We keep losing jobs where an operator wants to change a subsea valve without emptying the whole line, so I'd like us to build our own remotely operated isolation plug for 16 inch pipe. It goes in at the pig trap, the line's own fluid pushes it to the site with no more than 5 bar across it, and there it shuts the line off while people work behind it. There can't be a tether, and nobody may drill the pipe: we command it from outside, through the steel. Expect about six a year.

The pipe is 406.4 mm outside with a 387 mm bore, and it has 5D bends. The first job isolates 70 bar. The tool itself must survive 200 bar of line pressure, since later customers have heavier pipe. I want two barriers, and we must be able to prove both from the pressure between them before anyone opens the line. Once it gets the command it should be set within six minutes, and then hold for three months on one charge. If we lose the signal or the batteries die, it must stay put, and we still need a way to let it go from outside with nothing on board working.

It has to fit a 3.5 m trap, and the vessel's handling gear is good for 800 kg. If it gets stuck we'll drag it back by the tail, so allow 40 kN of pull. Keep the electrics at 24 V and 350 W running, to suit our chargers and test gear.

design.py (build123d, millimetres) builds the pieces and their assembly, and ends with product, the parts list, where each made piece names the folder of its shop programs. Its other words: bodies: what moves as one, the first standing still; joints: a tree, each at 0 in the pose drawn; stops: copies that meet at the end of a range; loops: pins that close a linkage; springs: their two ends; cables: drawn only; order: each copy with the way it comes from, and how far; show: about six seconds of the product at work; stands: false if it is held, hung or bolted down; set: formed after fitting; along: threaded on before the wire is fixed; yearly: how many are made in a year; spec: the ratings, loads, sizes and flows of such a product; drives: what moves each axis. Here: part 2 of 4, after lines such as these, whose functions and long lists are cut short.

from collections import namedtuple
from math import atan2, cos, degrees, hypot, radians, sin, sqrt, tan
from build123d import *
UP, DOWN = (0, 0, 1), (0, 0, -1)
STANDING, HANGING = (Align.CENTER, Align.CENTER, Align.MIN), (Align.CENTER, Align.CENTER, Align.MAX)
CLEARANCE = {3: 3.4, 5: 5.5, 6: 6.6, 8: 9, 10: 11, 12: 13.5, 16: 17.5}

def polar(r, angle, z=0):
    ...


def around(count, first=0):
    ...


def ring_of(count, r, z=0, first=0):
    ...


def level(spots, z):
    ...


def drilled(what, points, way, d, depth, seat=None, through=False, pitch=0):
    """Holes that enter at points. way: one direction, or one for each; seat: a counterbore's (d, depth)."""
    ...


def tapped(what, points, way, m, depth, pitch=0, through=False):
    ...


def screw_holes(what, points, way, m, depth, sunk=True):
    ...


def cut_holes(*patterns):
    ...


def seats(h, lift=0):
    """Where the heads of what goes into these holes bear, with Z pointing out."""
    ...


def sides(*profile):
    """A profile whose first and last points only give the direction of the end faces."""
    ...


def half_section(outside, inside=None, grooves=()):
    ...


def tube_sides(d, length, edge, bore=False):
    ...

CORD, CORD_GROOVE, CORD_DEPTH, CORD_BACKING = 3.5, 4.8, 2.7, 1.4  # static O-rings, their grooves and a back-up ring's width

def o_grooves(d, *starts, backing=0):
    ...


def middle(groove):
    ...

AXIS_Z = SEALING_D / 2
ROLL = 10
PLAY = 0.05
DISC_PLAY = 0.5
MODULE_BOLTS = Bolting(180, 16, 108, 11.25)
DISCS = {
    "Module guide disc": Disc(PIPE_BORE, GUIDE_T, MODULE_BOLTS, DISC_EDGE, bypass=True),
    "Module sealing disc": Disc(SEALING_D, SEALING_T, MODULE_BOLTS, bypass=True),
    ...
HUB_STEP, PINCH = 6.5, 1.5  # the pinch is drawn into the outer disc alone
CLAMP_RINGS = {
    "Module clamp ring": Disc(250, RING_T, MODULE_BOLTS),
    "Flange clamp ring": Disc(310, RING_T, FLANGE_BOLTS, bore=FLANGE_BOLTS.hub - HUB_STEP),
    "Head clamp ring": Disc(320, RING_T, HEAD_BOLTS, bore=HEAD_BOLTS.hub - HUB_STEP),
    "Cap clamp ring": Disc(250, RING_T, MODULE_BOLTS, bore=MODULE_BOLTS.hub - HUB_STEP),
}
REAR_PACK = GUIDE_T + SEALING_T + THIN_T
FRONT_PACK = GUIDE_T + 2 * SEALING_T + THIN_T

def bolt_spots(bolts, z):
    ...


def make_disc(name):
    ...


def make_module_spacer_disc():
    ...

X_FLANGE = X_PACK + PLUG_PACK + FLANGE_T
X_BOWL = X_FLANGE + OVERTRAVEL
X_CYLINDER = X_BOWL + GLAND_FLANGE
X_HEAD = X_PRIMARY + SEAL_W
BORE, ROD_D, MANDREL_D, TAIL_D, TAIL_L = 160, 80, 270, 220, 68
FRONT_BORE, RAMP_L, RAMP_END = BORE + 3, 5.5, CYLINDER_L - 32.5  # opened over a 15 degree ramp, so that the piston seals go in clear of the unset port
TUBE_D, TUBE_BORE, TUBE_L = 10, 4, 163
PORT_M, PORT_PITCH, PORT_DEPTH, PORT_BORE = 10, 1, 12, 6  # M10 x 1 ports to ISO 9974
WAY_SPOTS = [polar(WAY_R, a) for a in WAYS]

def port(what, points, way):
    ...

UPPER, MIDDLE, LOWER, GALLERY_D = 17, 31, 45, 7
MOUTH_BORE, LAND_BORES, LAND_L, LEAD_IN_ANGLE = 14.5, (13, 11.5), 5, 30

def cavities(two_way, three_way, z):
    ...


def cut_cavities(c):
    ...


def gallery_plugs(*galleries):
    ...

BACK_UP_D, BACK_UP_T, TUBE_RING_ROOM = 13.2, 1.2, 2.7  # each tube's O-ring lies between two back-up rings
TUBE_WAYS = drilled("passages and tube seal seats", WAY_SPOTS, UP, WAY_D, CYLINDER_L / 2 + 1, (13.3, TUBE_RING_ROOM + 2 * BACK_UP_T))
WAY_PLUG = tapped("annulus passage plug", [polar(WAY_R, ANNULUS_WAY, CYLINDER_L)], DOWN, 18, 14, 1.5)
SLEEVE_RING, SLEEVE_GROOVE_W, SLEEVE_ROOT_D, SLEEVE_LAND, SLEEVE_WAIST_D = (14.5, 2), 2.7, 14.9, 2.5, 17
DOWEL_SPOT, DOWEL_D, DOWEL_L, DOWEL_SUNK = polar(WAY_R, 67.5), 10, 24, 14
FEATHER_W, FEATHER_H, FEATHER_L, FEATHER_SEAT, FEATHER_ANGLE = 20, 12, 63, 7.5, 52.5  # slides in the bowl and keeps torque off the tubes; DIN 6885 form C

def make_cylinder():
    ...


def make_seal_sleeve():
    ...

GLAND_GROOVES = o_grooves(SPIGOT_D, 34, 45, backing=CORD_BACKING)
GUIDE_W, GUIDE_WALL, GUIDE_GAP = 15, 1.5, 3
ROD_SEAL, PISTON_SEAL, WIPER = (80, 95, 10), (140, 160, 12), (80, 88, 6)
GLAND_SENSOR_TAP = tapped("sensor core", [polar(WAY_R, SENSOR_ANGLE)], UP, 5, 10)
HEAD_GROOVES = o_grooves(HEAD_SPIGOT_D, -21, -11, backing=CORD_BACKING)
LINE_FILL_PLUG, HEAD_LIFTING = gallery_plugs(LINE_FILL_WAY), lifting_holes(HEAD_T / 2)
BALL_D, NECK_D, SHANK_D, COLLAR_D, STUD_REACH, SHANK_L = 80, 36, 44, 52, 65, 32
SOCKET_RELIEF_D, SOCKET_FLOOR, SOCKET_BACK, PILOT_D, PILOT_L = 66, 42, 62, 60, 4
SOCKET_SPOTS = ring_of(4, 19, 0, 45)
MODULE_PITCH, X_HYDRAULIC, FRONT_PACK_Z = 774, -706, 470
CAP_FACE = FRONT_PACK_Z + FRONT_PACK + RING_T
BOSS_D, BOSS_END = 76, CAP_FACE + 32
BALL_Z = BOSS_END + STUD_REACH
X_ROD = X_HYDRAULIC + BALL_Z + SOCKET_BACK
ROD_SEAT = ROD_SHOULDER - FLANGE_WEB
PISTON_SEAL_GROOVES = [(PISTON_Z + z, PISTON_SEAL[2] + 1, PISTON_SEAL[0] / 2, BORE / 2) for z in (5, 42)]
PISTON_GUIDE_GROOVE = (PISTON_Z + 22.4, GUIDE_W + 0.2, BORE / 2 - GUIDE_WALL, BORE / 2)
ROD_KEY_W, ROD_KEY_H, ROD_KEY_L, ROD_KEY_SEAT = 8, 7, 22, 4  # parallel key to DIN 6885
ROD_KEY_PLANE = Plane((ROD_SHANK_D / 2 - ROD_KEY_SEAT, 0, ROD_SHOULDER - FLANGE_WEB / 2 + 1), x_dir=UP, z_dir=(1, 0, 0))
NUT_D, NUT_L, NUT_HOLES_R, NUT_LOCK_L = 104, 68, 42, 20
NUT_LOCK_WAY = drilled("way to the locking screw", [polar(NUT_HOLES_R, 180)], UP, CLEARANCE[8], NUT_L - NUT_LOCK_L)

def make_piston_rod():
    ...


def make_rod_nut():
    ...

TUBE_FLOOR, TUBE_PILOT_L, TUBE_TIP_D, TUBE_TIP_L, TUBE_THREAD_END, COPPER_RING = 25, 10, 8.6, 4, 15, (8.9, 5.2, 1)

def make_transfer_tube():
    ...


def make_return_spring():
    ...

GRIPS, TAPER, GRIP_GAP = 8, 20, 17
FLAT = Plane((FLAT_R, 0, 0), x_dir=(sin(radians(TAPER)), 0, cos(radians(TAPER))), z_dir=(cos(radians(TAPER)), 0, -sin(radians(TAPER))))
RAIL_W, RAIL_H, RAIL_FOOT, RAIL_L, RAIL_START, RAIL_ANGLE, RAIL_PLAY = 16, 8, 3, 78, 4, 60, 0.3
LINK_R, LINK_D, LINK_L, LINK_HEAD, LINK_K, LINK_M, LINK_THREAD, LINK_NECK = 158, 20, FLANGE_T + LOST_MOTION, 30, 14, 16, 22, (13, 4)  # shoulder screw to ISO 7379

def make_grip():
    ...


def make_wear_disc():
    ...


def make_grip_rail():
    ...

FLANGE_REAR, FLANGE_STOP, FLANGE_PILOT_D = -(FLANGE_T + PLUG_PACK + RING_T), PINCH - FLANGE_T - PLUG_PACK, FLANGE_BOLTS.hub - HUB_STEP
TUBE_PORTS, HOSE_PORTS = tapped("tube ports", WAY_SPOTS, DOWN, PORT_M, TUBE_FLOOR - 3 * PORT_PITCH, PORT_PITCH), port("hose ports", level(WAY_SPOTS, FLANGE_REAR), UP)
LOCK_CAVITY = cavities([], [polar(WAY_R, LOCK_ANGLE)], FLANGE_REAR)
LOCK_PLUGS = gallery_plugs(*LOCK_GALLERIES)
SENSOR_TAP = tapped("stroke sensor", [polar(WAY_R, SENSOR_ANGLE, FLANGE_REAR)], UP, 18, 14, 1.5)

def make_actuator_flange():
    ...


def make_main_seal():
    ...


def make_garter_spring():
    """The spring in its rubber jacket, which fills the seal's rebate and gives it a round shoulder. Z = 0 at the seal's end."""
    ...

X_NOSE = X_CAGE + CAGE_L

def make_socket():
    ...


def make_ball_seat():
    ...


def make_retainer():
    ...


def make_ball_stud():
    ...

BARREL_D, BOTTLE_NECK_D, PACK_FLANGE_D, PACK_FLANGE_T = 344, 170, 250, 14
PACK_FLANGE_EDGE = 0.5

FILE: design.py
WALL, BARREL_END, MOUTH_D, MOUTH_Z, MOUTH_L, MOUTH_TAPER = 13, 408, 240, 450, 30, 36
Bottle = namedtuple("Bottle", "neck shoulder wall")  # where the cone starts and ends, and the barrel's wall
LONG = Bottle(166, 316, WALL)
SHORT, ANTENNA = Bottle(125, 235, WALL), LONG._replace(wall=22)  # the antenna's housing is non-magnetic, and softer
TAIL_BORE, TAIL_BORE_L, CAP_D, CAP_T, CAP_SPIGOT = 136, 30, 296, 20, 22
LUG_Z, LUG_T, LUG_W, LUG_GAP, LUG_CORNER, LUG_BLEND = 37, 8, 50, 62, 8, 2.5  # the casting is clamped by them while it is machined
LUG_HOLES = drilled("clamping holes", ring_of(4, 55, LUG_Z, 45), UP, 6.6, LUG_T, through=True)
BLENDS = (8, 20, 24, 20)  # flange root, neck, shoulder, barrel end
INNER_BLENDS = (0, BLENDS[1] + WALL, 60, 30)  # they thicken the wall where the pressure outside bends it
CAP_SCREW_R, TAIL_SCREW_R = 135, 80
CAP_SPOTS, TAIL_SPOTS = ring_of(12, CAP_SCREW_R, 0, 15), ring_of(8, TAIL_SCREW_R, 0, 22.5)
MOUTH_TAPS = tapped("front cap screws", level(CAP_SPOTS, MOUTH_Z), DOWN, 10, 18)
TAIL_TAPS = tapped("rear cap screws", TAIL_SPOTS, UP, 8, 16)
PACK_FLANGE_HOLES = screw_holes("pack bolts", bolt_spots(MODULE_BOLTS, REAR_PACK), UP, 12, PACK_FLANGE_T, sunk=False)
NUT_SEAT_Z, NUT_SEAT_R, CAST_STOCK = REAR_PACK + PACK_FLANGE_T, 94, 4


def bottle_outside(size):
    return [(BOTTLE_NECK_D / 2, NUT_SEAT_Z + CAST_STOCK), (BOTTLE_NECK_D / 2, size.neck), (BARREL_D / 2, size.shoulder), (BARREL_D / 2, BARREL_END)]


def bottle_inside(size):
    shift = tan(atan2((BARREL_D - BOTTLE_NECK_D) / 2, size.shoulder - size.neck) / 2)
    throat, room = BOTTLE_NECK_D / 2 - WALL, BARREL_D / 2 - size.wall
    return [(throat, TAIL_BORE_L + throat - TAIL_BORE / 2), (throat, size.neck + WALL * shift), (room, size.shoulder + size.wall * shift), (room, MOUTH_Z - MOUTH_L - MOUTH_TAPER)]


HOUSING_TAIL = sides((0, 0), (MODULE_BOLTS.hub / 2, 0, 1), (MODULE_BOLTS.hub / 2, REAR_PACK), (PACK_FLANGE_D / 2, REAR_PACK, PACK_FLANGE_EDGE), (PACK_FLANGE_D / 2, NUT_SEAT_Z, PACK_FLANGE_EDGE),
                     (NUT_SEAT_R, NUT_SEAT_Z), (NUT_SEAT_R, NUT_SEAT_Z + CAST_STOCK), (0, NUT_SEAT_Z + CAST_STOCK))
TAIL_IN = sides((99, 0), (TAIL_BORE / 2, 0, 1), (TAIL_BORE / 2, TAIL_BORE_L), (99, TAIL_BORE_L))
MOUTH_IN = sides((199, MOUTH_Z - MOUTH_L), (MOUTH_D / 2, MOUTH_Z - MOUTH_L), (MOUTH_D / 2, MOUTH_Z, 1), (199, MOUTH_Z))


def bottle(tail, corners, radii, mouth):
    """The half section of a solid bottle, blended at its corners."""
    with BuildSketch(Plane.XZ) as section:
        Polygon((0, tail[0][1]), *tail, *corners, *mouth, (0, mouth[-1][1]), align=None)
        for corner, radius in zip(corners, radii):
            if radius:
                fillet(section.vertices().sort_by_distance(corner)[0], radius)
    return section.sketch


def housing_room(tail, size, mouth):
    with BuildPart() as room:
        revolve(bottle(tail, bottle_inside(size), INNER_BLENDS, mouth), Axis.Z)
        with BuildSketch(Plane.XY.offset(LUG_Z)):
            with GridLocations(LUG_GAP + LUG_W, LUG_GAP + LUG_W, 2, 2):
                RectangleRounded(LUG_W, LUG_W, LUG_CORNER)
        extrude(amount=LUG_T, mode=Mode.SUBTRACT)
        roots = room.edges().filter_by_position(Axis.Z, LUG_Z, LUG_Z + LUG_T).group_by(lambda edge: round(hypot((edge @ 0.5).X, (edge @ 0.5).Y), 1))[-1]
        fillet(roots, LUG_BLEND)
    return room.part


def make_housing(size):
    room = housing_room(TAIL_IN, size, MOUTH_IN)
    with BuildPart() as housing:
        revolve(bottle(HOUSING_TAIL, bottle_outside(size), BLENDS, [(CAP_D / 2, MOUTH_Z)]), Axis.Z)
        add(room, mode=Mode.SUBTRACT)
        cut_holes(MOUTH_TAPS, TAIL_TAPS, PACK_FLANGE_HOLES, LUG_HOLES)
    return housing.part


def make_long_housing():
    return make_housing(LONG)


def make_short_housing():
    return make_housing(SHORT)


def make_control_housing():
    return make_housing(ANTENNA)


# Front caps: all but the hub's face
CAP_BACK, CAP_WALL_Z = MOUTH_Z - CAP_SPIGOT, CAP_FACE - 25
CAP_STOP, CAP_PILOT_D = FRONT_PACK_Z + FRONT_PACK - PINCH, MODULE_BOLTS.hub - HUB_STEP
CAP_OUT = sides((0, CAP_BACK), (MOUTH_D / 2 - 0.05, CAP_BACK, 1), (MOUTH_D / 2 - 0.05, MOUTH_Z), (CAP_D / 2, MOUTH_Z, 0.5), (CAP_D / 2, FRONT_PACK_Z, 1), (MODULE_BOLTS.hub / 2, FRONT_PACK_Z),
                (MODULE_BOLTS.hub / 2, CAP_STOP), (CAP_PILOT_D / 2, CAP_STOP), (CAP_PILOT_D / 2, CAP_FACE, 2), (BOSS_D / 2, CAP_FACE), (BOSS_D / 2, BOSS_END, 1), (0, BOSS_END))
CAP_GROOVES = o_grooves(MOUTH_D - 0.1, CAP_BACK + 4, CAP_BACK + 12.5)
TOW_FLOOR = BOSS_END - SHANK_L - 2
TOW_BORE = sides((0, TOW_FLOOR), (SHANK_D / 2, TOW_FLOOR), (SHANK_D / 2, BOSS_END, 1), (99, BOSS_END))
ELECTRIC_HOLLOW, HYDRAULIC_HOLLOW = [sides((199, CAP_BACK), (d / 2, CAP_BACK, 2), (d / 2, CAP_WALL_Z), (0, CAP_WALL_Z)) for d in (156, 104)]
CAP_SCREWS = screw_holes("cap screws", level(CAP_SPOTS, FRONT_PACK_Z), DOWN, 10, CAP_T)
CAP_PACK_TAPS = tapped("pack bolts", bolt_spots(MODULE_BOLTS, FRONT_PACK_Z), DOWN, 12, 20)
CAP_JACKS = tapped("jacking threads", ring_of(3, CAP_SCREW_R, FRONT_PACK_Z), DOWN, 10, CAP_T, through=True)
CHASSIS_R = 103
CHASSIS_TAPS = tapped("chassis rods", ring_of(4, CHASSIS_R, CAP_BACK), UP, 8, 15)
CROSS_Z = BOSS_END - SHANK_L / 2
CROSS_HOLE = drilled("cross bolt", [(0, BOSS_D / 2, CROSS_Z)], (0, -1, 0), 16.2, BOSS_D / 2, (26, 6))
CROSS_TAP = tapped("cross bolt", [(0, -BOSS_D / 2, CROSS_Z)], (0, 1, 0), 16, BOSS_D / 2 - SHANK_D / 2 + 2, through=True)
CONNECTOR_M, CONNECTOR_PITCH, CONNECTOR_THREAD = 14, 1.5, 12
FRONT_CONNECTOR_R, FRONT_CONNECTOR_ANGLES = 58, (45, -45, 180)  # power, CAN, service
REAR_CONNECTOR_R, REAR_CONNECTOR_ANGLES = 50, (270, 180)
FRONT_CONNECTORS = tapped("connectors", [polar(FRONT_CONNECTOR_R, a, CAP_FACE) for a in FRONT_CONNECTOR_ANGLES], DOWN, CONNECTOR_M, CAP_FACE - CAP_WALL_Z, CONNECTOR_PITCH, True)

# The manifold: Z = 0 at the face that carries the valves
MANIFOLD_W, MANIFOLD_D, MANIFOLD_T = 170, 212, 56
MANIFOLD_Z = CAP_BACK - MANIFOLD_T
LINE_X, VALVE_Y, RELEASE_Y, BACK_UP_Y, TRIP_Y, BACK_X, OUTLET_Y = 44, 48, 19, -9, -30, 30, -66
HOSE_SPOTS = [(LINE_X, VALVE_Y), (-LINE_X, VALVE_Y), (-LINE_X, -VALVE_Y), (LINE_X, -VALVE_Y)]  # set, unset, annulus, line
VENT_SPOT, BACK_SPOT = (0, OUTLET_Y), (BACK_X, OUTLET_Y)  # both open to the pipe behind the plug, the second through a strainer
RELEASE_SPOT, BACK_UP_SPOT = (-BACK_X, RELEASE_Y), (BACK_X, BACK_UP_Y)
VALVE_SPOTS = [*HOSE_SPOTS[:2], VENT_SPOT, BACK_UP_SPOT, RELEASE_SPOT]  # solenoids: set, unset, annulus vent, back-up, release
RELIEF_SPOT, CHECK_SPOT, TRIP_SPOT, UNSET_RELIEF_SPOT = (0, VALVE_Y), (-LINE_X, BACK_UP_Y), (66, TRIP_Y), (-62, RELEASE_Y)
HOLDING_SPOTS = [(0, BACK_UP_Y), (0, RELEASE_Y)]  # set line, unset line
DRAIN_SPOT = (-LINE_X / 2, BACK_UP_Y)  # on the pilot of the set holding valve
BETWEEN_Y = (RELEASE_Y + BACK_UP_Y) / 2
GAUGE_SPOTS = [(LINE_X, RELEASE_Y), (-68, 58), *HOSE_SPOTS[2:], BACK_SPOT]  # set, unset, annulus, line, back side
FILTER_SPOT, TANK_SPOT, SENSOR_LEAD_SPOT = (72, VALVE_Y), (0, 72), (66, BETWEEN_Y)
MANIFOLD_SPOTS = [(-58, -66), (58, -66), (-22, 72), (22, 72)]
CAP_WAY_SPOTS = [*HOSE_SPOTS, VENT_SPOT, BACK_SPOT, TRIP_SPOT]  # the last is the far end of the line leg, where it is bled
CAVITIES = cavities([*VALVE_SPOTS, RELIEF_SPOT, CHECK_SPOT, DRAIN_SPOT], [TRIP_SPOT, *HOLDING_SPOTS, UNSET_RELIEF_SPOT], 0)
MANIFOLD_PORTS = tapped("ports", level([*GAUGE_SPOTS, FILTER_SPOT, TANK_SPOT], 0), UP, PORT_M, 9, PORT_PITCH)
OVERFLOW_PORT = tapped("port of the overflow bladder", [(0, BETWEEN_Y, MANIFOLD_T)], DOWN, PORT_M, 10, PORT_PITCH)
OVERFLOW_WAY = drilled("overflow passage", OVERFLOW_PORT.points, DOWN, 5, MANIFOLD_T - MIDDLE)
MANIFOLD_DROPS = [
    drilled("outlets to the cap", level(CAP_WAY_SPOTS, 0), UP, PORT_BORE, MANIFOLD_T, through=True),
    drilled("passages to the lower galleries", level([*GAUGE_SPOTS[:2], CHECK_SPOT], 0), UP, 5, LOWER),
    drilled("pressure inlet", level([FILTER_SPOT], 0), UP, 5, UPPER),
    drilled("tank outlet", level([TANK_SPOT], 0), UP, 5, MIDDLE),
    drilled("way for the sensor lead", level([SENSOR_LEAD_SPOT], 0), UP, 8, MANIFOLD_T, through=True),
    drilled("air way to the hollow of the cap", [(LINE_X / 2, BETWEEN_Y, 0)], UP, 5, MANIFOLD_T, through=True),
]


def gallery(what, way, end):
    """A cross drilling that runs along way from the manifold's side to just past end."""
    depth = MANIFOLD_W / 2 + Vector(end).dot(Vector(way))
    return drilled(what, [tuple(Vector(end) - Vector(way) * depth)], way, GALLERY_D, depth + GALLERY_D / 2)


EAST, WEST, NORTH, SOUTH = (1, 0, 0), (-1, 0, 0), (0, 1, 0), (0, -1, 0)
GALLERIES = [
    gallery("pump to set valve and relief", WEST, (*RELIEF_SPOT, UPPER)),
    gallery("relief to unset valve", EAST, (*RELIEF_SPOT, UPPER)),
    gallery("relief and both holding valves to tank", SOUTH, (*HOLDING_SPOTS[0], MIDDLE)),
    gallery("unset relief and release valve to tank", EAST, (*HOLDING_SPOTS[1], MIDDLE)),
    gallery("set line", SOUTH, (LINE_X, BACK_UP_Y, LOWER)),
    gallery("set line to its holding valve", WEST, (*HOLDING_SPOTS[0], LOWER)),
    gallery("set line pilots the unset holding valve", WEST, (*HOLDING_SPOTS[1], UPPER)),
    gallery("that pilot to the release valve", EAST, (*HOLDING_SPOTS[1], UPPER)),
    gallery("unset line", SOUTH, (*CHECK_SPOT, LOWER)),
    gallery("unset line to its relief and its holding valve", EAST, (*HOLDING_SPOTS[1], LOWER)),
    gallery("unset line to its gauge", EAST, (-LINE_X, GAUGE_SPOTS[1][1], LOWER)),
    gallery("annulus", EAST, (0, -VALVE_Y, UPPER)),
    gallery("annulus to the vent valve", NORTH, (0, -VALVE_Y, UPPER)),
    gallery("back side to the back-up valve", NORTH, (*BACK_UP_SPOT, MIDDLE)),
    gallery("back side to the trip valve", WEST, (BACK_X, TRIP_Y, MIDDLE)),
    gallery("line leg", NORTH, (LINE_X, TRIP_Y, LOWER)),
    gallery("line leg to the nose of the trip valve", WEST, (LINE_X, TRIP_Y, LOWER)),
    gallery("outlet of the trip valve", WEST, (BACK_X / 2, TRIP_Y, UPPER)),
    gallery("that outlet to the back-up valve's", NORTH, (BACK_X / 2, BACK_UP_Y, UPPER)),
    gallery("trip valve and back-up valve pilot the set holding valve", WEST, (*HOLDING_SPOTS[0], UPPER)),
    gallery("that pilot to the check", EAST, (*HOLDING_SPOTS[0], UPPER)),
    gallery("outlet of that pilot's drain valve", NORTH, (DRAIN_SPOT[0], BETWEEN_Y, MIDDLE)),
    gallery("that outlet to tank", EAST, (0, BETWEEN_Y, MIDDLE)),
]
GALLERY_PLUGS = gallery_plugs(*GALLERIES)
MANIFOLD_SCREWS = screw_holes("manifold screws", level(MANIFOLD_SPOTS, 0), UP, 10, MANIFOLD_T, sunk=False)
CAP_HOSE_PORTS = port("hose ports", level(HOSE_SPOTS, CAP_FACE), DOWN)
FUSE_L, FUSE_FLOOR = 14, 28
CAP_FUSE_TAPS = tapped("hose fuses", CAP_HOSE_PORTS.points[:2], DOWN, PORT_M, FUSE_FLOOR, PORT_PITCH)  # under the set and the unset banjo
CAP_SERVICE_PORTS = port("ports for the inlet strainer and the bleed screw", level([BACK_SPOT, TRIP_SPOT], CAP_FACE), DOWN)
CAP_WAYS_FRONT = drilled("passages", level(CAP_WAY_SPOTS, CAP_FACE), DOWN, PORT_BORE + 2, 70)
CAP_WAYS_REAR = drilled("passages and face seal seats", level(CAP_WAYS_FRONT.points, CAP_BACK), UP, PORT_BORE, 48, (12, 1.5))
CAP_MANIFOLD_TAPS = tapped("manifold screws", level(MANIFOLD_SPOTS, CAP_BACK), UP, 10, 18)
CAP_SENSOR_TAP = tapped("sensor connector", level([SENSOR_LEAD_SPOT], CAP_FACE), DOWN, CONNECTOR_M, 15, CONNECTOR_PITCH)
CAP_SENSOR_WAY = drilled("way for the sensor lead", CAP_SENSOR_TAP.points, DOWN, 11, CAP_FACE - CAP_BACK, through=True)


def make_front_cap(hollow, *own_holes):
    with BuildPart() as cap:
        revolve(half_section(CAP_OUT, [*hollow, (0, CAP_WALL_Z), (0, TOW_FLOOR), *TOW_BORE], CAP_GROOVES), Axis.Z)
        cut_holes(CAP_SCREWS, CAP_JACKS, CAP_PACK_TAPS, CHASSIS_TAPS, CROSS_HOLE, CROSS_TAP, *own_holes)
    return cap.part


def make_electric_cap():
    return make_front_cap(ELECTRIC_HOLLOW, FRONT_CONNECTORS)


def make_hydraulic_cap():
    return make_front_cap(HYDRAULIC_HOLLOW, CAP_HOSE_PORTS, CAP_FUSE_TAPS, CAP_SERVICE_PORTS, CAP_WAYS_FRONT, CAP_WAYS_REAR, CAP_MANIFOLD_TAPS, CAP_SENSOR_TAP, CAP_SENSOR_WAY)


def make_manifold():
    with BuildPart() as manifold:
        with BuildSketch():
            Rectangle(MANIFOLD_W, MANIFOLD_W)
            Circle(MANIFOLD_D / 2, mode=Mode.INTERSECT)
        extrude(amount=MANIFOLD_T)
        cut_cavities(CAVITIES)
        cut_holes(MANIFOLD_PORTS, OVERFLOW_PORT, OVERFLOW_WAY, *MANIFOLD_DROPS, *GALLERIES, GALLERY_PLUGS, MANIFOLD_SCREWS)
    return manifold.part


# Rear caps
STALK_END = BALL_Z + SOCKET_BACK - MODULE_PITCH
REAR_SPIGOT_D = TAIL_BORE - 0.1
REAR_RIM = [(MODULE_BOLTS.hub / 2, -CAP_T, 1), (MODULE_BOLTS.hub / 2, 0, 0.5), (REAR_SPIGOT_D / 2, 0), (REAR_SPIGOT_D / 2, CAP_SPIGOT, 1), (0, CAP_SPIGOT)]
REAR_CAP_OUT = sides((0, STALK_END), (PILOT_D / 2, STALK_END, 1), (PILOT_D / 2, -CAP_T, 3), *REAR_RIM)
BUMPER_D, BUMPER_T, PULL_BOSS_D, TAIL_FLOOR = 176, 25, 60, 8
TAIL_END = 2 - CAP_T - BUMPER_T
TAIL_CAP_OUT = sides((0, TAIL_END), (PULL_BOSS_D / 2, TAIL_END, 1), (PULL_BOSS_D / 2, -CAP_T), *REAR_RIM)
REAR_HOLLOW, TAIL_HOLLOW = [sides((0, floor), (60, floor), (60, CAP_SPIGOT, 1), (99, CAP_SPIGOT)) for floor in (0, TAIL_FLOOR)]
REAR_GROOVES = o_grooves(REAR_SPIGOT_D, 4.5, 13)
REAR_CAP_SCREWS = screw_holes("cap screws", level(TAIL_SPOTS, -CAP_T), UP, 8, CAP_T)
STALK_TAPS = tapped("socket screws", level(SOCKET_SPOTS, STALK_END), UP, 10, 19)
REAR_CONNECTORS = tapped("connectors", [polar(REAR_CONNECTOR_R, a, -CAP_T) for a in REAR_CONNECTOR_ANGLES], UP, CONNECTOR_M, CAP_T, CONNECTOR_PITCH, True)
REAR_JACKS = tapped("jacking threads", ring_of(2, TAIL_SCREW_R, -CAP_T, 45), UP, 8, CAP_T, through=True)
# Each housing has a valve that lets off any pressure inside, and through which its seals are tested
REAR_VENT, TAIL_VENT = [tapped("housing vent", [polar(REAR_CONNECTOR_R, 45, -CAP_T)], UP, CONNECTOR_M, CAP_T + floor, CONNECTOR_PITCH, True) for floor in (0, TAIL_FLOOR)]
PULL_TAP = tapped("pulling eye", [(0, 0, TAIL_END)], UP, 24, 33)  # the train is drawn out of the trap by it
BUMPER_TAPS = tapped("bumper screws", ring_of(4, 66, -CAP_T), UP, 8, 13)
BUMPER_OUT = sides((0, 0), (BUMPER_D / 2, 0, 5), (BUMPER_D / 2, BUMPER_T), (0, BUMPER_T))
BUMPER_SCREWS = drilled("bumper screws", level(BUMPER_TAPS.points, 0), UP, 9, BUMPER_T, (17, 12), True)
BUMPER_BORE, BUMPER_WINDOW = PULL_BOSS_D + DISC_PLAY, drilled("window for the vent", level(TAIL_VENT.points, 0), UP, 30, BUMPER_T, through=True)


def make_rear_cap():
    with BuildPart() as cap:
        revolve(half_section(REAR_CAP_OUT, [(0, STALK_END), (0, 0), *REAR_HOLLOW], REAR_GROOVES), Axis.Z)
        cut_holes(REAR_CAP_SCREWS, REAR_JACKS, STALK_TAPS, REAR_CONNECTORS, REAR_VENT)
    return cap.part


def make_tail_cap():
    with BuildPart() as cap:
        revolve(half_section(TAIL_CAP_OUT, [(0, TAIL_END), (0, TAIL_FLOOR), *TAIL_HOLLOW], REAR_GROOVES), Axis.Z)
        cut_holes(REAR_CAP_SCREWS, REAR_JACKS, BUMPER_TAPS, TAIL_VENT, PULL_TAP)
    return cap.part


def make_bumper():
    with BuildPart() as bumper:
        revolve(half_section(BUMPER_OUT), Axis.Z)
        Hole(BUMPER_BORE / 2)
        cut_holes(BUMPER_SCREWS, BUMPER_WINDOW)
    return bumper.part


# ---------------------------------------------------------------- the chassis in the three housings

POST_D, DECK_ROD, BATTERY_ROD = 14, (130, 12), (170, 28)  # each rod's length and stud
DECK_D, DECK_T, DECK_FLAT = 226, 6, 96
DECK_Z = CAP_BACK - DECK_ROD[0]
BOARD_L, BOARD_W, BOARD_T, BOARD_Y, BOARD_CORNER, STANDOFF_L = 110, 50, 1.6, 69, 2, 8
BOARD_SPOTS = [(x, y) for x in (-51, 51) for y in (-21, 21)]
BOARD_HOLES = drilled("board screws", level(BOARD_SPOTS, BOARD_T), DOWN, 3.2, BOARD_T, through=True)
DECK_BOARDS = [Rot(0, 0, a) * Pos(0, BOARD_Y, STANDOFF_L) for a in (0, 180)]
PUMP_DECK_AT = Pos(0, 0, DECK_Z - DECK_T) * Rot(0, 0, 45) * Rot(180, 0, 0)
CONTROL_DECK_AT = Pos(0, 0, DECK_Z) * Rot(0, 0, 45)


def moved(place, point):
    return tuple((place * Pos(*point)).position)


def standoff_taps(boards, depth):
    return tapped("board standoffs", level([moved(b, p) for b in boards for p in BOARD_SPOTS], 0), DOWN, 3, depth, through=True)


DECK_ROD_HOLES = screw_holes("rod screws", ring_of(4, CHASSIS_R, 0, 45), DOWN, 8, DECK_T, sunk=False)
DECK_STANDOFFS = standoff_taps(DECK_BOARDS, DECK_T)
BRACKET_X, BRACKET_L, BRACKET_W, BRACKET_H, SHAFT_Z, BRACKET_BORE = 32, 42, 80, 84, 40, 32
BRACKET_SPOTS = [(0, -32), (0, 32)]
MOTOR_D, MOTOR_L, MOTOR_SHAFT, PUMP_W, PUMP_L, PUMP_SHAFT, SHAFT_L, SHAFT_FLAT = 76, 104, 12, 54, 42, 10, 20, 1
MOTOR_SPOTS, PUMP_SPOTS = ring_of(4, 30, 0, 45), ring_of(2, 21, 0, 90)
BRACKET_MOTOR_SCREWS = screw_holes("motor screws", [(BRACKET_L / 2, y, SHAFT_Z + x) for x, y, _ in MOTOR_SPOTS], WEST, 5, BRACKET_L)
BRACKET_PUMP_TAPS = tapped("pump screws", [(BRACKET_L / 2, y, SHAFT_Z + x) for x, y, _ in PUMP_SPOTS], WEST, 6, 12)
BRACKET_BOLTS = screw_holes("reservoir screws", level(BRACKET_SPOTS, BRACKET_H), DOWN, 8, BRACKET_H, sunk=False)
SLEEVE_D, SLEEVE_L, SLEEVE_SCREW = 24, 32, 9
BRACKET_ACCESS = drilled("access to the set screws", [(x, 0, BRACKET_H) for x in (-SLEEVE_SCREW, SLEEVE_SCREW)], DOWN, 8, BRACKET_H - SHAFT_Z - 10, through=True)
SLEEVE_OUT = tube_sides(SLEEVE_D, SLEEVE_L, 0.5)
SLEEVE_IN = [(MOTOR_SHAFT / 2, 0), (MOTOR_SHAFT / 2, SLEEVE_L / 2), (PUMP_SHAFT / 2, SLEEVE_L / 2), (PUMP_SHAFT / 2, SLEEVE_L)]
SLEEVE_TAPS = tapped("set screws", [(SLEEVE_D / 2, 0, SLEEVE_L / 2 + z) for z in (-SLEEVE_SCREW, SLEEVE_SCREW)], WEST, 5, 8, through=True)
RESERVOIR_D, RESERVOIR_L, RESERVOIR_PORTS = 138, 160, [(-5, 48), (-5, -48)]  # suction, return
NECK_LANE, NECK_LANE_W = 66, 12  # the two leads pass the reservoir in flutes of its can
HOSE_Y, RETURN_X, PRESSURE_X, NOTCH_X, HOSE_NOTCH_W = -48, 68, 93, 70, 22  # the hoses are laid into an open notch of the deck, ends and all
PUMP_DECK_BOLTS = screw_holes("reservoir screws", [(BRACKET_X + x, y, -DECK_T) for x, y in BRACKET_SPOTS], UP, 8, DECK_T, sunk=False)
# The coil's core is a scroll of insulated strip; a threaded rod through it and a round nut clamp core and bobbin to the deck
CORE_D, CORE_BORE, CORE_L = 40, CLEARANCE[10], 240
CORE_NUT_D, CORE_NUT_L, CORE_NUT_HOLES_R, CORE_SCREW_L = 52, 14, 18, 275
BOBBIN_D, BOBBIN_CHEEK, BOBBIN_TUBE, SHELL_D, WINDING_D = 80, 10, 46, 90, 76
SHELL_L, COIL_LEAD = CORE_L - 4, (-31, 0)
BACKUP_X, BACKUP_SIZE, BACKUP_SPOTS = 55, (80, 60, 66), [(0, -20), (0, 20)]
CONTROL_DECK_CORE = screw_holes("core screw", [(0, 0, 0)], DOWN, 10, DECK_T, sunk=False)
CONTROL_DECK_BACKUP = screw_holes("battery screws", [(BACKUP_X + x, y, -DECK_T) for x, y in BACKUP_SPOTS], UP, 5, DECK_T, sunk=False)
CONTROL_DECK_WAY = drilled("way for the coil's lead", level([COIL_LEAD], 0), DOWN, 8, DECK_T, through=True)
CORE_NUT_OUT = tube_sides(CORE_NUT_D, CORE_NUT_L, 1)
CORE_NUT_TAP = tapped("core screw", [(0, 0, 0)], UP, 10, CORE_NUT_L, through=True)
CORE_NUT_PIN_HOLES = drilled("pin spanner holes", ring_of(2, CORE_NUT_HOLES_R, CORE_NUT_L), DOWN, 6, 8)
BOBBIN_OUT = [(BOBBIN_D / 2 - 0.1, 0), (BOBBIN_D / 2 - 0.1, SHELL_L), (SHELL_D / 2, SHELL_L), (SHELL_D / 2, CORE_L)]
BOBBIN_IN = [(CORE_D / 2 + 0.25, 0), (CORE_D / 2 + 0.25, CORE_L)]
BOBBIN_BAY = (BOBBIN_CHEEK, CORE_L - 2 * BOBBIN_CHEEK, BOBBIN_TUBE / 2 + 2, BOBBIN_D / 2)
BOBBIN_WAY = drilled("way for the coil's lead", level([COIL_LEAD], 0), UP, 12, BOBBIN_CHEEK, through=True)
PACK_SIZE, PACK_X, PACK_LEAD_Y, PAD_T, PAD_SQUEEZED, PAD_NOTCH = (70, 140, 184), 45, 62, 4, 3, 24
CRADLE_T, CRADLE_POCKET, CRADLE_PLAY, CRADLE_CORNER, CRADLE_WAY_Y = 16, 10, 0.6, 5, 30
CRADLE_Z = CAP_BACK - 2 * CRADLE_T - BATTERY_ROD[0]
REAR_CRADLE_AT, FRONT_CRADLE_AT = Pos(0, 0, CRADLE_Z) * Rot(180, 0, 0), Pos(0, 0, CAP_BACK)
POWER_BOARD_AT = Pos(43, 0, STANDOFF_L) * Rot(0, 0, 90)
CRADLE_ROD_HOLES = screw_holes("rod holes", ring_of(4, CHASSIS_R), DOWN, 8, CRADLE_T, sunk=False)
CRADLE_WAY = (22, 12)  # slots that pass the leads with their plugs on
CRADLE_WAYS = [*[Pos(0, y) * Rot(0, 0, 90) for y in (-CRADLE_WAY_Y, 0, CRADLE_WAY_Y)], *[Pos(x, PACK_LEAD_Y) for x in (-PACK_X, PACK_X)]]
CRADLE_STANDOFFS = standoff_taps([POWER_BOARD_AT], CRADLE_T - CRADLE_POCKET)


def rod_out(length, stud):
    return sides((0, -stud), (4, -stud, 1), (4, 0), (POST_D / 2, 0), (POST_D / 2, length, 0.5), (0, length))


def rod_tap(length):
    return tapped("screw", [(0, 0, length)], DOWN, 8, 18)


ROD_NECK = (-2.5, 2.5, 3.2, 4)
ROD_FLATS, ROD_FLATS_L = 12, 14


def make_chassis_rod(length, stud):
    with BuildPart() as rod:
        revolve(half_section(rod_out(length, stud), None, [ROD_NECK]), Axis.Z)
        with Locations((0, 0, length)), PolarLocations(ROD_FLATS / 2, 2):
            Box(POST_D, POST_D, ROD_FLATS_L, align=(Align.MIN, Align.CENTER, Align.MAX), mode=Mode.SUBTRACT)
        cut_holes(rod_tap(length))
    return rod.part


def make_deck_rod():
    return make_chassis_rod(*DECK_ROD)


def make_battery_rod():
    return make_chassis_rod(*BATTERY_ROD)


def make_deck(*own_holes):
    with BuildPart() as deck:
        with BuildSketch():
            Circle(DECK_D / 2)
            Rectangle(DECK_D, 2 * DECK_FLAT, mode=Mode.INTERSECT)
        extrude(amount=-DECK_T)
        cut_holes(DECK_ROD_HOLES, DECK_STANDOFFS, *own_holes)
    return deck.part


def make_pump_deck():
    with BuildPart() as deck:
        add(make_deck(PUMP_DECK_BOLTS))
        with BuildSketch():
            with Locations((DECK_D / 2, HOSE_Y)):
                SlotCenterToCenter(DECK_D - 2 * NOTCH_X, HOSE_NOTCH_W)
        extrude(amount=-DECK_T, mode=Mode.SUBTRACT)
    return deck.part


def make_control_deck():
    return make_deck(CONTROL_DECK_CORE, CONTROL_DECK_BACKUP, CONTROL_DECK_WAY)


def make_pump_bracket():
    with BuildPart() as bracket:
        Box(BRACKET_L, BRACKET_W, BRACKET_H, align=STANDING)
        with Locations(Plane.YZ.offset(BRACKET_L / 2)), Locations((0, SHAFT_Z)):
            Hole(BRACKET_BORE / 2)
        cut_holes(BRACKET_MOTOR_SCREWS, BRACKET_PUMP_TAPS, BRACKET_BOLTS, BRACKET_ACCESS)
    return bracket.part

def make_shaft_sleeve():
    with BuildPart() as sleeve:
        revolve(half_section(SLEEVE_OUT, SLEEVE_IN), Axis.Z)
        cut_holes(SLEEVE_TAPS)
    return sleeve.part


def make_coil_core():
    return make_sleeve(CORE_D, CORE_BORE, CORE_L)


def make_core_nut():
    with BuildPart() as nut:
        revolve(half_section(CORE_NUT_OUT), Axis.Z)
        cut_holes(CORE_NUT_TAP, CORE_NUT_PIN_HOLES)
    return nut.part


def make_bobbin():
    with BuildPart() as bobbin:
        revolve(half_section(BOBBIN_OUT, BOBBIN_IN, [BOBBIN_BAY]), Axis.Z)
        cut_holes(BOBBIN_WAY)
    return bobbin.part


def make_sleeve(d, bore, length):
    with BuildPart() as sleeve:
        Cylinder(d / 2, length, align=STANDING)
        Hole(bore / 2)
    return sleeve.part


def make_coil_shell():
    return make_sleeve(SHELL_D, BOBBIN_D, SHELL_L)


def make_cradle():
    with BuildPart() as cradle:
        Cylinder(DECK_D / 2, CRADLE_T, align=HANGING)
        with BuildSketch(Plane.XY.offset(-CRADLE_T)):
            with Locations((-PACK_X, 0), (PACK_X, 0)):
                RectangleRounded(PACK_SIZE[0] + CRADLE_PLAY, PACK_SIZE[1] + CRADLE_PLAY, CRADLE_CORNER)
        extrude(amount=CRADLE_POCKET, mode=Mode.SUBTRACT)
        with BuildSketch():
            with Locations(*CRADLE_WAYS):
                SlotOverall(*CRADLE_WAY)
        extrude(amount=-CRADLE_T, mode=Mode.SUBTRACT)
        cut_holes(CRADLE_ROD_HOLES, CRADLE_STANDOFFS)
    return cradle.part


def make_pad():
    with BuildPart() as pad:
        with BuildSketch():
            RectangleRounded(*PACK_SIZE[:2], CRADLE_CORNER)
            with GridLocations(0, PACK_SIZE[1], 1, 2):
                RectangleRounded(PAD_NOTCH, PACK_SIZE[1] - 2 * PACK_LEAD_Y + CRADLE_WAY[1] + 2, CRADLE_CORNER, mode=Mode.SUBTRACT)
        extrude(amount=PAD_T)
    return pad.part


# Where each board has its keyed sockets
SOCKETS = {
    "Power board": {"J1": (-42, -4), "J2": (-12, -4), "J3": (26, -4), "J4": (46, -4), "J5": (5, 19), "J6": (-20, -19)},
    "Motor board": {"J1": (-42, 0), "J2": (0, 0), "J3": (48, 0)},
    "Valve board": {"J1": (-36, -19), "J2": (36, -19), **{f"J{3 + k}": (-22 + 10 * k, -19) for k in range(5)}, **{f"J{8 + k}": (-35 + 14 * k, 13) for k in range(6)}},
    "Controller board": {"J1": (-34, 18), "J2": (34, 18), "J3": (-34, -18), "J4": (30, -18), "J6": (41, -18)},
    "Modem board": {"J1": (30, -18), "J2": (34, 18)},
}


def make_board():
    with BuildPart() as board:
        with BuildSketch():
            RectangleRounded(BOARD_L, BOARD_W, BOARD_CORNER)
        extrude(amount=BOARD_T)
        cut_holes(BOARD_HOLES)
    return board.part



HEX_KEY = {3: 2.5, 5: 4, 6: 5, 8: 6, 10: 8, 12: 10, 16: 14}
CAP_HEAD = {3: 5.5, 5: 8.5, 6: 10, 8: 13, 10: 16, 12: 18, 16: 24}
M12_FLATS, M12_HEAD, M12_NUT, M12_COLLAR, WASHER_T = 18, 7.5, 10.8, (16.9, 14.4, 3.6), 1.6
M10_FLATS, M10_NUT, M10_WASHER = 16, 8.4, (20, 10.5, 2)


def hexagon(flats, z):
    with BuildSketch(Plane.XY.offset(z)) as section:
        RegularPolygon(flats / 2, 6, major_radius=False)
    return section.sketch


def stack(*steps, z=0):
    """Turned steps (d, length), one on the other."""
    for d, length in steps:
        with Locations((0, 0, z)):
            Cylinder(d / 2, length, align=STANDING)
        z += length


def make_cap_screw(m, length):
    with BuildPart() as screw:
        stack((m, length), (CAP_HEAD[m], m), z=-length)
        chamfer(screw.edges().group_by(Axis.Z)[-1], m / 12)
        extrude(hexagon(HEX_KEY[m], m), -0.55 * m, mode=Mode.SUBTRACT)
    return screw.part


def make_hex_bolt(length):
    with BuildPart() as bolt:
        extrude(hexagon(M12_FLATS, 0), M12_HEAD)
        stack((12, length), z=-length)
        chamfer(bolt.edges().group_by(Axis.Z)[0], 0.6)
    return bolt.part


def make_lock_nut():
    with BuildPart() as nut:
        extrude(hexagon(M12_FLATS, 0), M12_NUT)
        with Locations((0, 0, M12_NUT)):
            Cone(M12_COLLAR[0] / 2, M12_COLLAR[1] / 2, M12_COLLAR[2], align=STANDING)
        Hole(6)
    return nut.part


def make_hex_nut():
    with BuildPart() as nut:
        extrude(hexagon(M10_FLATS, 0), M10_NUT)
        Hole(5)
    return nut.part


def make_threaded_rod(m, length):
    with BuildPart() as rod:
        stack((m, length), z=-length)
        chamfer(rod.edges().group_by(Axis.Z)[0], 0.6)
    return rod.part


def make_set_screw(m, length):
    with BuildPart() as screw:
        stack((m, length), z=-length)
        chamfer(screw.edges().group_by(Axis.Z)[0], 0.6)
        extrude(hexagon(m / 2, 0), -0.39 * length, mode=Mode.SUBTRACT)
    return screw.part


def make_taper_plug(m, length, key):
    with BuildPart() as plug:
        stack((m, length), z=-length)
        extrude(hexagon(key, 0), -length / 2, mode=Mode.SUBTRACT)
    return plug.part


def make_bleed_screw():
    with BuildPart() as screw:
        stack(*PORT_STUD, (14, 3), z=-PORT_STUD[0][1])
        extrude(hexagon(5, 3), -5, mode=Mode.SUBTRACT)
    return screw.part


def make_hose_fuse():
    with BuildPart() as fuse:
        add(make_taper_plug(PORT_M, FUSE_L, 5))
        Hole(TUBE_BORE / 2)
    return fuse.part


def make_dowel():
    with BuildPart() as dowel:
        stack((DOWEL_D, DOWEL_L))
        chamfer(dowel.edges().filter_by(GeomType.CIRCLE), 1)
    return dowel.part


def make_link_screw():
    with BuildPart() as screw:
        stack((LINK_M, LINK_THREAD - LINK_NECK[1]), LINK_NECK, (LINK_D, LINK_L), (LINK_HEAD, LINK_K), z=-LINK_THREAD)
        extrude(hexagon(10, LINK_L + LINK_K), -8.6, mode=Mode.SUBTRACT)
    return screw.part


def make_standoff():
    with BuildPart() as standoff:
        extrude(hexagon(5.5, 0), STANDOFF_L)
        stack((3, 5.25), (2.35, 0.75), z=-6)
        cut_holes(drilled("thread", [(0, 0, STANDOFF_L)], DOWN, 3, 6))
    return standoff.part


def make_grommet(hole, bore):
    with BuildPart() as grommet:
        stack((hole + 2.4, 1.5), (hole, DECK_T), (hole + 2.4, 1.5), z=-DECK_T - 1.5)
        Hole(bore / 2)
    return grommet.part


def make_key(length, width, height, *holes):
    with BuildPart() as key:
        with BuildSketch():
            SlotOverall(length, width)
        extrude(amount=height)
        cut_holes(*holes)
    return key.part


FEATHER_SCREW = screw_holes("key screw", [(0, 0, FEATHER_H)], DOWN, 6, FEATHER_H)


def make_o_ring(bore, cord):
    with BuildPart() as ring:
        Torus((bore + cord) / 2, cord / 2)
    return ring.part


def make_guide_ring(bore):
    with BuildPart() as ring:
        add(make_sleeve(bore + 2 * GUIDE_WALL - 0.06, bore, GUIDE_W))
        Box(bore, GUIDE_GAP, GUIDE_W, align=(Align.MIN, Align.CENTER, Align.MIN), mode=Mode.SUBTRACT)
    return ring.part


def make_backing(bore):
    with BuildPart() as ring:
        add(make_sleeve(bore + 2 * CORD_DEPTH, bore, CORD_BACKING))
        with Locations(Pos(bore / 2, 0, CORD_BACKING / 2) * Rot(22, 0, 0)):
            Box(20, 20, 0.3, mode=Mode.SUBTRACT)
    return ring.part


def make_u_cup(bore, outside, height, runs_outside=False):
    """Its running lip is drawn free, a tenth of the section into what it runs on."""
    r, w = bore / 2, (outside - bore) / 2
    still, running = [[(0.07, 0), (0.02, 0.06), (0.05, 0.4), (-over, 0.82), (0.12, 1), (0.3, 1)] for over in (0, 0.11)]
    inner, outer = (still, running) if runs_outside else (running, still)
    with BuildPart() as cup:
        with BuildSketch(Plane.XZ):
            Polygon(*[(r + u * w, v * height) for u, v in [*[(1 - u, v) for u, v in outer], (0.5, 0.55), *inner[::-1]]], align=None)
        revolve(axis=Axis.Z)
    return cup.part


def make_screw_in(thread, flats, collar, *steps):
    """A fitting with a hexagon on Z = 0, its thread (d, length) below and turned steps above."""
    with BuildPart() as fitting:
        extrude(hexagon(flats, 0), collar)
        stack(*thread, z=-sum(length for _, length in thread))
        stack(*steps, z=collar)
    return fitting.part


def make_angled(body, outlet):
    """A fitting whose hose or cable leaves along X. outlet: (d, reach, height)."""
    with BuildPart() as fitting:
        add(body)
        with BuildSketch(Plane.YZ):
            with Locations((0, outlet[2])):
                Circle(outlet[0] / 2)
        extrude(amount=outlet[1])
    return fitting.part


BANJO_OUTLET, CONNECTOR_OUTLET = (11, 24, 13), (12, 26, 19)
PORT_STUD, CONNECTOR_STUD, INBOARD_PLUG = [(PORT_M, 8)], [(CONNECTOR_M, CONNECTOR_THREAD)], (10.5, 14)
# A cartridge's stem, from its nose: a sealing land for each step of the cavity, a waist at each gallery, and the thread
TWO_WAY = [(LAND_BORES[0] - 0.04, LAND_L), (LAND_BORES[0] - 1, MIDDLE - GALLERY_D / 2 - LAND_L - 10), (16, 10)]
THREE_WAY = [(LAND_BORES[1] - 0.04, LAND_L), (LAND_BORES[1] - 1, LOWER - MIDDLE - LAND_L), *TWO_WAY]
VALVE_H, GAUGE_H, FILTER_H, HOSE_END_H, SENSOR_CORE_L = 50, 45, 26, 22, 120
DRAIN_HEAD, DRAIN_KEY = (18, 12), 8  # round, with a hexagon socket: it stands between two other valves
FILTER_OUTLET = drilled("outlet", [(0, 0, FILTER_H)], DOWN, PORT_M, 10)


def make_banjo():
    return make_angled(make_screw_in(PORT_STUD, 14, 5, (17, 16), (12, 3)), BANJO_OUTLET)


def make_drain_valve():
    with BuildPart() as valve:
        stack(*TWO_WAY, DRAIN_HEAD, z=-sum(length for _, length in TWO_WAY))
        extrude(hexagon(DRAIN_KEY, DRAIN_HEAD[1]), -DRAIN_KEY, mode=Mode.SUBTRACT)
    return valve.part


def make_filter():
    with BuildPart() as body:
        add(make_screw_in([(PORT_M, 7)], 19, 10, (19, FILTER_H - 10)))
        cut_holes(FILTER_OUTLET)
    return body.part


def make_service_connector():
    return make_screw_in([INBOARD_PLUG, *CONNECTOR_STUD], 20, 8, (19, 19))


def make_connector():
    return make_angled(make_service_connector(), CONNECTOR_OUTLET)


def make_sensor_body():
    length = -FLANGE_REAR - 2
    with BuildPart() as body:
        add(make_angled(make_screw_in([(16, length - 12), (18, 12)], 22, 8, (19, 19)), CONNECTOR_OUTLET))
        cut_holes(drilled("bore", [(0, 0, -length)], UP, 6.3, length - 6))
    return body.part


def make_sensor_core():
    with BuildPart() as core:
        stack((5, 8), (6, SENSOR_CORE_L), z=-8)
    return core.part


def make_shaft(d, inside):
    with BuildPart() as shaft:
        stack((d - 0.02, inside + SHAFT_L), z=-inside)
        with Locations((d / 2 - SHAFT_FLAT, 0, 5)):
            Box(d, d, SHAFT_L, align=(Align.MIN, Align.CENTER, Align.MIN), mode=Mode.SUBTRACT)
    return shaft.part


def make_motor():
    with BuildPart() as motor:
        stack((MOTOR_D, MOTOR_L), (BRACKET_BORE - 0.05, 3), z=-MOTOR_L)
        chamfer(motor.edges().group_by(Axis.Z)[0], 4)
        cut_holes(drilled("bearings", [(0, 0, 3)], DOWN, MOTOR_SHAFT + 0.05, 63), drilled("threads", MOTOR_SPOTS, DOWN, 5, 12))
    return motor.part


def make_pump():
    with BuildPart() as pump:
        Box(PUMP_W, PUMP_W, PUMP_L, align=HANGING)
        chamfer(pump.edges().filter_by(Axis.Z), 5)
        stack((BRACKET_BORE - 0.05, 3))
        with Locations(Plane(PUMP_PORT_AXIS, z_dir=NORTH)):
            Cylinder(PUMP_BOSS_D / 2, 2 * PUMP_PORT_Y)
        cut_holes(drilled("bearings", [(0, 0, 3)], DOWN, PUMP_SHAFT + 0.05, 33), PUMP_SCREWS, PUMP_PORTS)
    return pump.part


PUMP_SCREWS = screw_holes("pump screws", level(PUMP_SPOTS, -PUMP_L), UP, 6, PUMP_L)
PUMP_BOSS_D, PUMP_PORT_AXIS, PUMP_PORT_Y = 18, (-12, 0, -31), -HOSE_Y - BANJO_OUTLET[2]
PUMP_PORTS = drilled("ports", [(PUMP_PORT_AXIS[0], y, PUMP_PORT_AXIS[2]) for y in (PUMP_PORT_Y, -PUMP_PORT_Y)], [SOUTH, NORTH], PORT_M, 9.5)  # suction, delivery
RESERVOIR_TAPS = drilled("threads", [(BRACKET_X + x, y, 0) for x, y in BRACKET_SPOTS], UP, 8, 14)
RESERVOIR_OUTLETS = drilled("ports", level(RESERVOIR_PORTS, 0), UP, PORT_M, 10)
RESERVOIR_RELIEF = drilled("relief port", [(0, 0, RESERVOIR_L)], DOWN, PORT_M, 10)
BACKUP_TAPS = drilled("threads", level(BACKUP_SPOTS, 0), UP, 5, 9)


def make_reservoir():
    with BuildPart() as can:
        stack((RESERVOIR_D, RESERVOIR_L))
        chamfer(can.edges().group_by(Axis.Z)[-1], 3)
        with BuildSketch():
            with Locations(*[moved(PUMP_DECK_AT.inverse(), polar(NECK_LANE, a))[:2] for a in REAR_CONNECTOR_ANGLES]):
                Circle(NECK_LANE_W / 2)
        extrude(amount=RESERVOIR_L, mode=Mode.SUBTRACT)
        cut_holes(RESERVOIR_TAPS, RESERVOIR_OUTLETS, RESERVOIR_RELIEF)
    return can.part


def make_battery(size, *threads):
    with BuildPart() as battery:
        with BuildSketch():
            RectangleRounded(size[0], size[1], CRADLE_CORNER + 1)
        extrude(amount=size[2])
        cut_holes(*threads)
    return battery.part


# ---------------------------------------------------------------- where the pieces stand

TRAIN = Plane((0, 0, AXIS_Z), x_dir=(0, -1, 0), z_dir=(1, 0, 0)).location * Rot(0, 0, ROLL)
FLIP = Rot(180, 0, 0)


def at(x):
    return TRAIN * Pos(0, 0, x)


def up(z):
    return Pos(0, 0, z)


def tangent(h, swing=0):
    """Angled fittings in these holes, their outlets laid round the axis or swung outward, so that the hoses wind between two faces."""
    return [Plane(p, x_dir=polar(-w[2], degrees(atan2(p[1], p[0])) + 90 + w[2] * swing), z_dir=-Vector(w)).location for p, w in zip(h.points, h.ways)]


def aimed(place, point):
    """An angled fitting, its outlet turned toward a point."""
    x, y, _ = moved(place.inverse(), point)
    return place * Rot(0, 0, degrees(atan2(y, x)))


def backed_rings(place, grooves):
    """The places of a spigot's two O-rings, one toward the oil and one toward the pipe, and of the back-up rings between them."""
    rear, front = [groove[0] for groove in grooves]
    return [place * up(z + CORD_GROOVE / 2) for z in (rear, front + CORD_BACKING)], [place * up(z) for z in (rear + CORD_GROOVE, front)]


FLANGE, ROD, CYLINDER, GLAND, HEAD, NOSE = at(X_FLANGE), at(X_ROD), at(X_CYLINDER), at(X_BOWL), at(X_HEAD), at(X_NOSE)
HYDRAULIC, BATTERY, CONTROL = MODULES = [at(X_HYDRAULIC - k * MODULE_PITCH) for k in range(3)]
BALLS = [module * up(BALL_Z) for module in MODULES]
GRIP_PLACES = [at(X_FLANGE + PLAY) * Rot(0, 0, a) for a in around(GRIPS)]
RAILS = [at(X_BOWL) * Rot(0, 0, a) * FLAT.location * Pos(RAIL_START, 0, 0) for a in around(GRIPS)]
MANIFOLD = HYDRAULIC * up(MANIFOLD_Z)
PUMP_DECK, CONTROL_DECK = HYDRAULIC * PUMP_DECK_AT, CONTROL * CONTROL_DECK_AT
BRACKET = PUMP_DECK * Pos(BRACKET_X, 0, 0)
MOTOR = BRACKET * Plane((-BRACKET_L / 2, 0, SHAFT_Z), x_dir=UP, z_dir=EAST).location
PUMP = BRACKET * Plane((BRACKET_L / 2, 0, SHAFT_Z), x_dir=UP, z_dir=WEST).location
SLEEVE = MOTOR * up((BRACKET_L - SLEEVE_L) / 2)
RESERVOIR = PUMP_DECK * up(BRACKET_H)
RESERVOIR_BANJOS = [RESERVOIR * Pos(*spot) * FLIP for spot in RESERVOIR_PORTS]
COIL = CONTROL_DECK * up(-DECK_T) * FLIP
REAR_CRADLE, FRONT_CRADLE = BATTERY * REAR_CRADLE_AT, BATTERY * FRONT_CRADLE_AT
BOARDS = {"Motor board": PUMP_DECK * DECK_BOARDS[0], "Valve board": PUMP_DECK * DECK_BOARDS[1], "Power board": REAR_CRADLE * POWER_BOARD_AT,
          "Controller board": CONTROL_DECK * DECK_BOARDS[0], "Modem board": CONTROL_DECK * DECK_BOARDS[1]}
CAVITY_SEATS, PORT_SEATS = [[MANIFOLD * s for s in seats(h)] for h in (CAVITIES.threads, MANIFOLD_PORTS)]
PLUG_SEATS = [[MANIFOLD * s for s in seats(GALLERY_PLUGS)], [FLANGE * s for s in seats(LOCK_PLUGS)], [HEAD * s for s in seats(LINE_FILL_PLUG, -0.5)]]
PRESSURE_BEND, SUCTION_BEND = [moved(PUMP_DECK, p) for p in ((PRESSURE_X, HOSE_Y, DECK_Z - DECK_T - MANIFOLD_Z + FILTER_H + BANJO_OUTLET[2]), (BRACKET_X + 3, -HOSE_Y, BRACKET_H - BANJO_OUTLET[2]))]
PUMP_BANJOS = [aimed(PUMP * s, bend) for s, bend in zip(seats(PUMP_PORTS), (SUCTION_BEND, PRESSURE_BEND))]
FILTER_BANJO = aimed(PORT_SEATS[5] * up(FILTER_H), PRESSURE_BEND)
SWING = 30  # the fittings on the hydraulic cap are swung out, clear of the strainer and the bleed screw
BANJOS = [*[FLANGE * s for s in tangent(HOSE_PORTS)], *[HYDRAULIC * s for s in tangent(CAP_HOSE_PORTS, SWING)], *RESERVOIR_BANJOS, *PUMP_BANJOS, FILTER_BANJO]
SENSOR = FLANGE * tangent(SENSOR_TAP, SWING)[0]  # its cable leaves clear of the next banjo
CONNECTORS = [HYDRAULIC * tangent(CAP_SENSOR_TAP, SWING)[0], *[module * s for module, h in ((HYDRAULIC, REAR_CONNECTORS), (BATTERY, FRONT_CONNECTORS), (BATTERY, REAR_CONNECTORS), (CONTROL, FRONT_CONNECTORS)) for s in tangent(h)[:2]]]
SERVICE_CONNECTORS = [module * seats(FRONT_CONNECTORS)[2] for module in (BATTERY, CONTROL)]
VENT_VALVES = [module * seats(h)[0] for module, h in zip(MODULES, (REAR_VENT, REAR_VENT, TAIL_VENT))]
SPIGOT_RING, HEAD_RING, MOUTH_RING, TAIL_RING = [d - 0.1 - 2 * CORD_DEPTH for d in (BORE, FRONT_BORE, MOUTH_D, TAIL_BORE)]
(GLAND_RINGS, GLAND_BACKING), (HEAD_RINGS, HEAD_BACKING) = backed_rings(GLAND, GLAND_GROOVES), backed_rings(HEAD, HEAD_GROOVES)

if __name__ == "__main__":
    disc = {name: make_disc(name) for name in DISCS | CLAMP_RINGS} | {"Module spacer disc": make_module_spacer_disc(), "Wear disc": make_wear_disc()}
    screw = {size: make_cap_screw(*size) for size in [(3, 6), (5, 12), (5, 45), (6, 12), (6, 16), (6, 45), (8, 20), (8, 25), (8, 30), (8, 40), (8, 100), (10, 25), (10, 70), (12, 130), (16, 30), (16, 50), (16, 70)]}
    seal, garter, spring, tube = make_main_seal(), make_garter_spring(), make_return_spring(), make_transfer_tube()
    grip, rail, link = make_grip(), make_grip_rail(), make_link_screw()
    rod_cup, piston_cup, washer = make_u_cup(*ROD_SEAL), make_u_cup(*PISTON_SEAL, runs_outside=True), make_sleeve(16, 8.4, WASHER_T)
    spigot_ring, head_ring, mouth_ring, tail_ring = [make_o_ring(d, CORD) for d in (SPIGOT_RING, HEAD_RING, MOUTH_RING, TAIL_RING)]
    gland_backing, head_backing, copper_ring, passage_ring = make_backing(SPIGOT_RING), make_backing(HEAD_RING), make_sleeve(*COPPER_RING), make_o_ring(*SLEEVE_RING)
    tube_ring, port_ring, back_up = make_o_ring(9.6, 2), make_o_ring(8, 2), make_sleeve(BACK_UP_D, TUBE_D + 0.06, BACK_UP_T)
    long_bolt, pack_bolt, pack_nut = make_hex_bolt(130), make_hex_bolt(90), make_lock_nut()
    socket, seat, retainer, stud = make_socket(), make_ball_seat(), make_retainer(), make_ball_stud()
    electric_cap, rear_cap, dowel = make_electric_cap(), make_rear_cap(), make_dowel()
    deck_rod, battery_rod, cradle, pad, pack = make_deck_rod(), make_battery_rod(), make_cradle(), make_pad(), make_battery(PACK_SIZE)
    board, standoff, banjo, connector, service_connector = make_board(), make_standoff(), make_banjo(), make_connector(), make_service_connector()
    valve, holding_valve = make_screw_in(TWO_WAY, 20, 10, (30, VALVE_H - 14), (14, 4)), make_screw_in(THREE_WAY, 20, 12, (14, 18))
    test_coupling, vent_valve = make_screw_in(PORT_STUD, 17, 8, (19, 28)), make_screw_in(CONNECTOR_STUD, 19, 6, (17, 10))
    gauge, gallery_plug, sleeve_screw = make_screw_in([(PORT_M, 7)], 17, 9, (18, GAUGE_H - 15), (10, 6)), make_taper_plug(8, 8, 4), make_set_screw(5, 6)
    seal_sleeve, hose_fuse, blanking_screw = make_seal_sleeve(), make_hose_fuse(), make_set_screw(8, 10)
    assembly = Compound(children=[
        FLANGE * make_actuator_flange(),  # Actuator flange-1
        ROD * make_piston_rod(),  # Piston rod-1
        ROD * ROD_KEY_PLANE.location * make_key(ROD_KEY_L, ROD_KEY_W, ROD_KEY_H),  # Rod key-1
        ROD * up(ROD_SEAT - NUT_L) * make_rod_nut(),  # Rod nut-1
        ROD * up(ROD_SEAT - NUT_L) * seats(NUT_LOCK_WAY, NUT_LOCK_L - NUT_L)[0] * make_set_screw(8, NUT_LOCK_L),  # Nut lock screw-1
        ROD * up(middle(PISTON_SEAL_GROOVES[0]) + PISTON_SEAL[2] / 2) * FLIP * piston_cup,  # Piston seal-1
        ROD * up(middle(PISTON_SEAL_GROOVES[1]) - PISTON_SEAL[2] / 2) * piston_cup,  # Piston seal-2
        ROD * up(PISTON_GUIDE_GROOVE[0] + 0.1) * make_guide_ring(BORE - 2 * GUIDE_WALL),  # Piston guide ring-1
        *[FLANGE * Pos(*p) * copper_ring for p in level(WAY_SPOTS, -TUBE_FLOOR)],  # Copper ring
        *[FLANGE * Pos(*p) * tube for p in level(WAY_SPOTS, COPPER_RING[2] - TUBE_FLOOR)],  # Transfer tube
        FLANGE * seats(LOCK_CAVITY.threads)[0] * holding_valve,  # Lock valve-1
        SENSOR * make_sensor_body(),  # Stroke sensor-1
        GLAND * seats(GLAND_SENSOR_TAP)[0] * make_sensor_core(),  # Sensor core-1
        CYLINDER * make_cylinder(),  # Cylinder-1
        *[CYLINDER * s * tube_ring for s in seats(TUBE_WAYS, BACK_UP_T + TUBE_RING_ROOM / 2)],  # Tube O-ring
        *[CYLINDER * s * back_up for lift in (0, BACK_UP_T + TUBE_RING_ROOM) for s in seats(TUBE_WAYS, lift)],  # Back-up ring
        CYLINDER * seats(WAY_PLUG, -0.5)[0] * make_taper_plug(WAY_PLUG.d, 10, 8),  # Passage plug-1
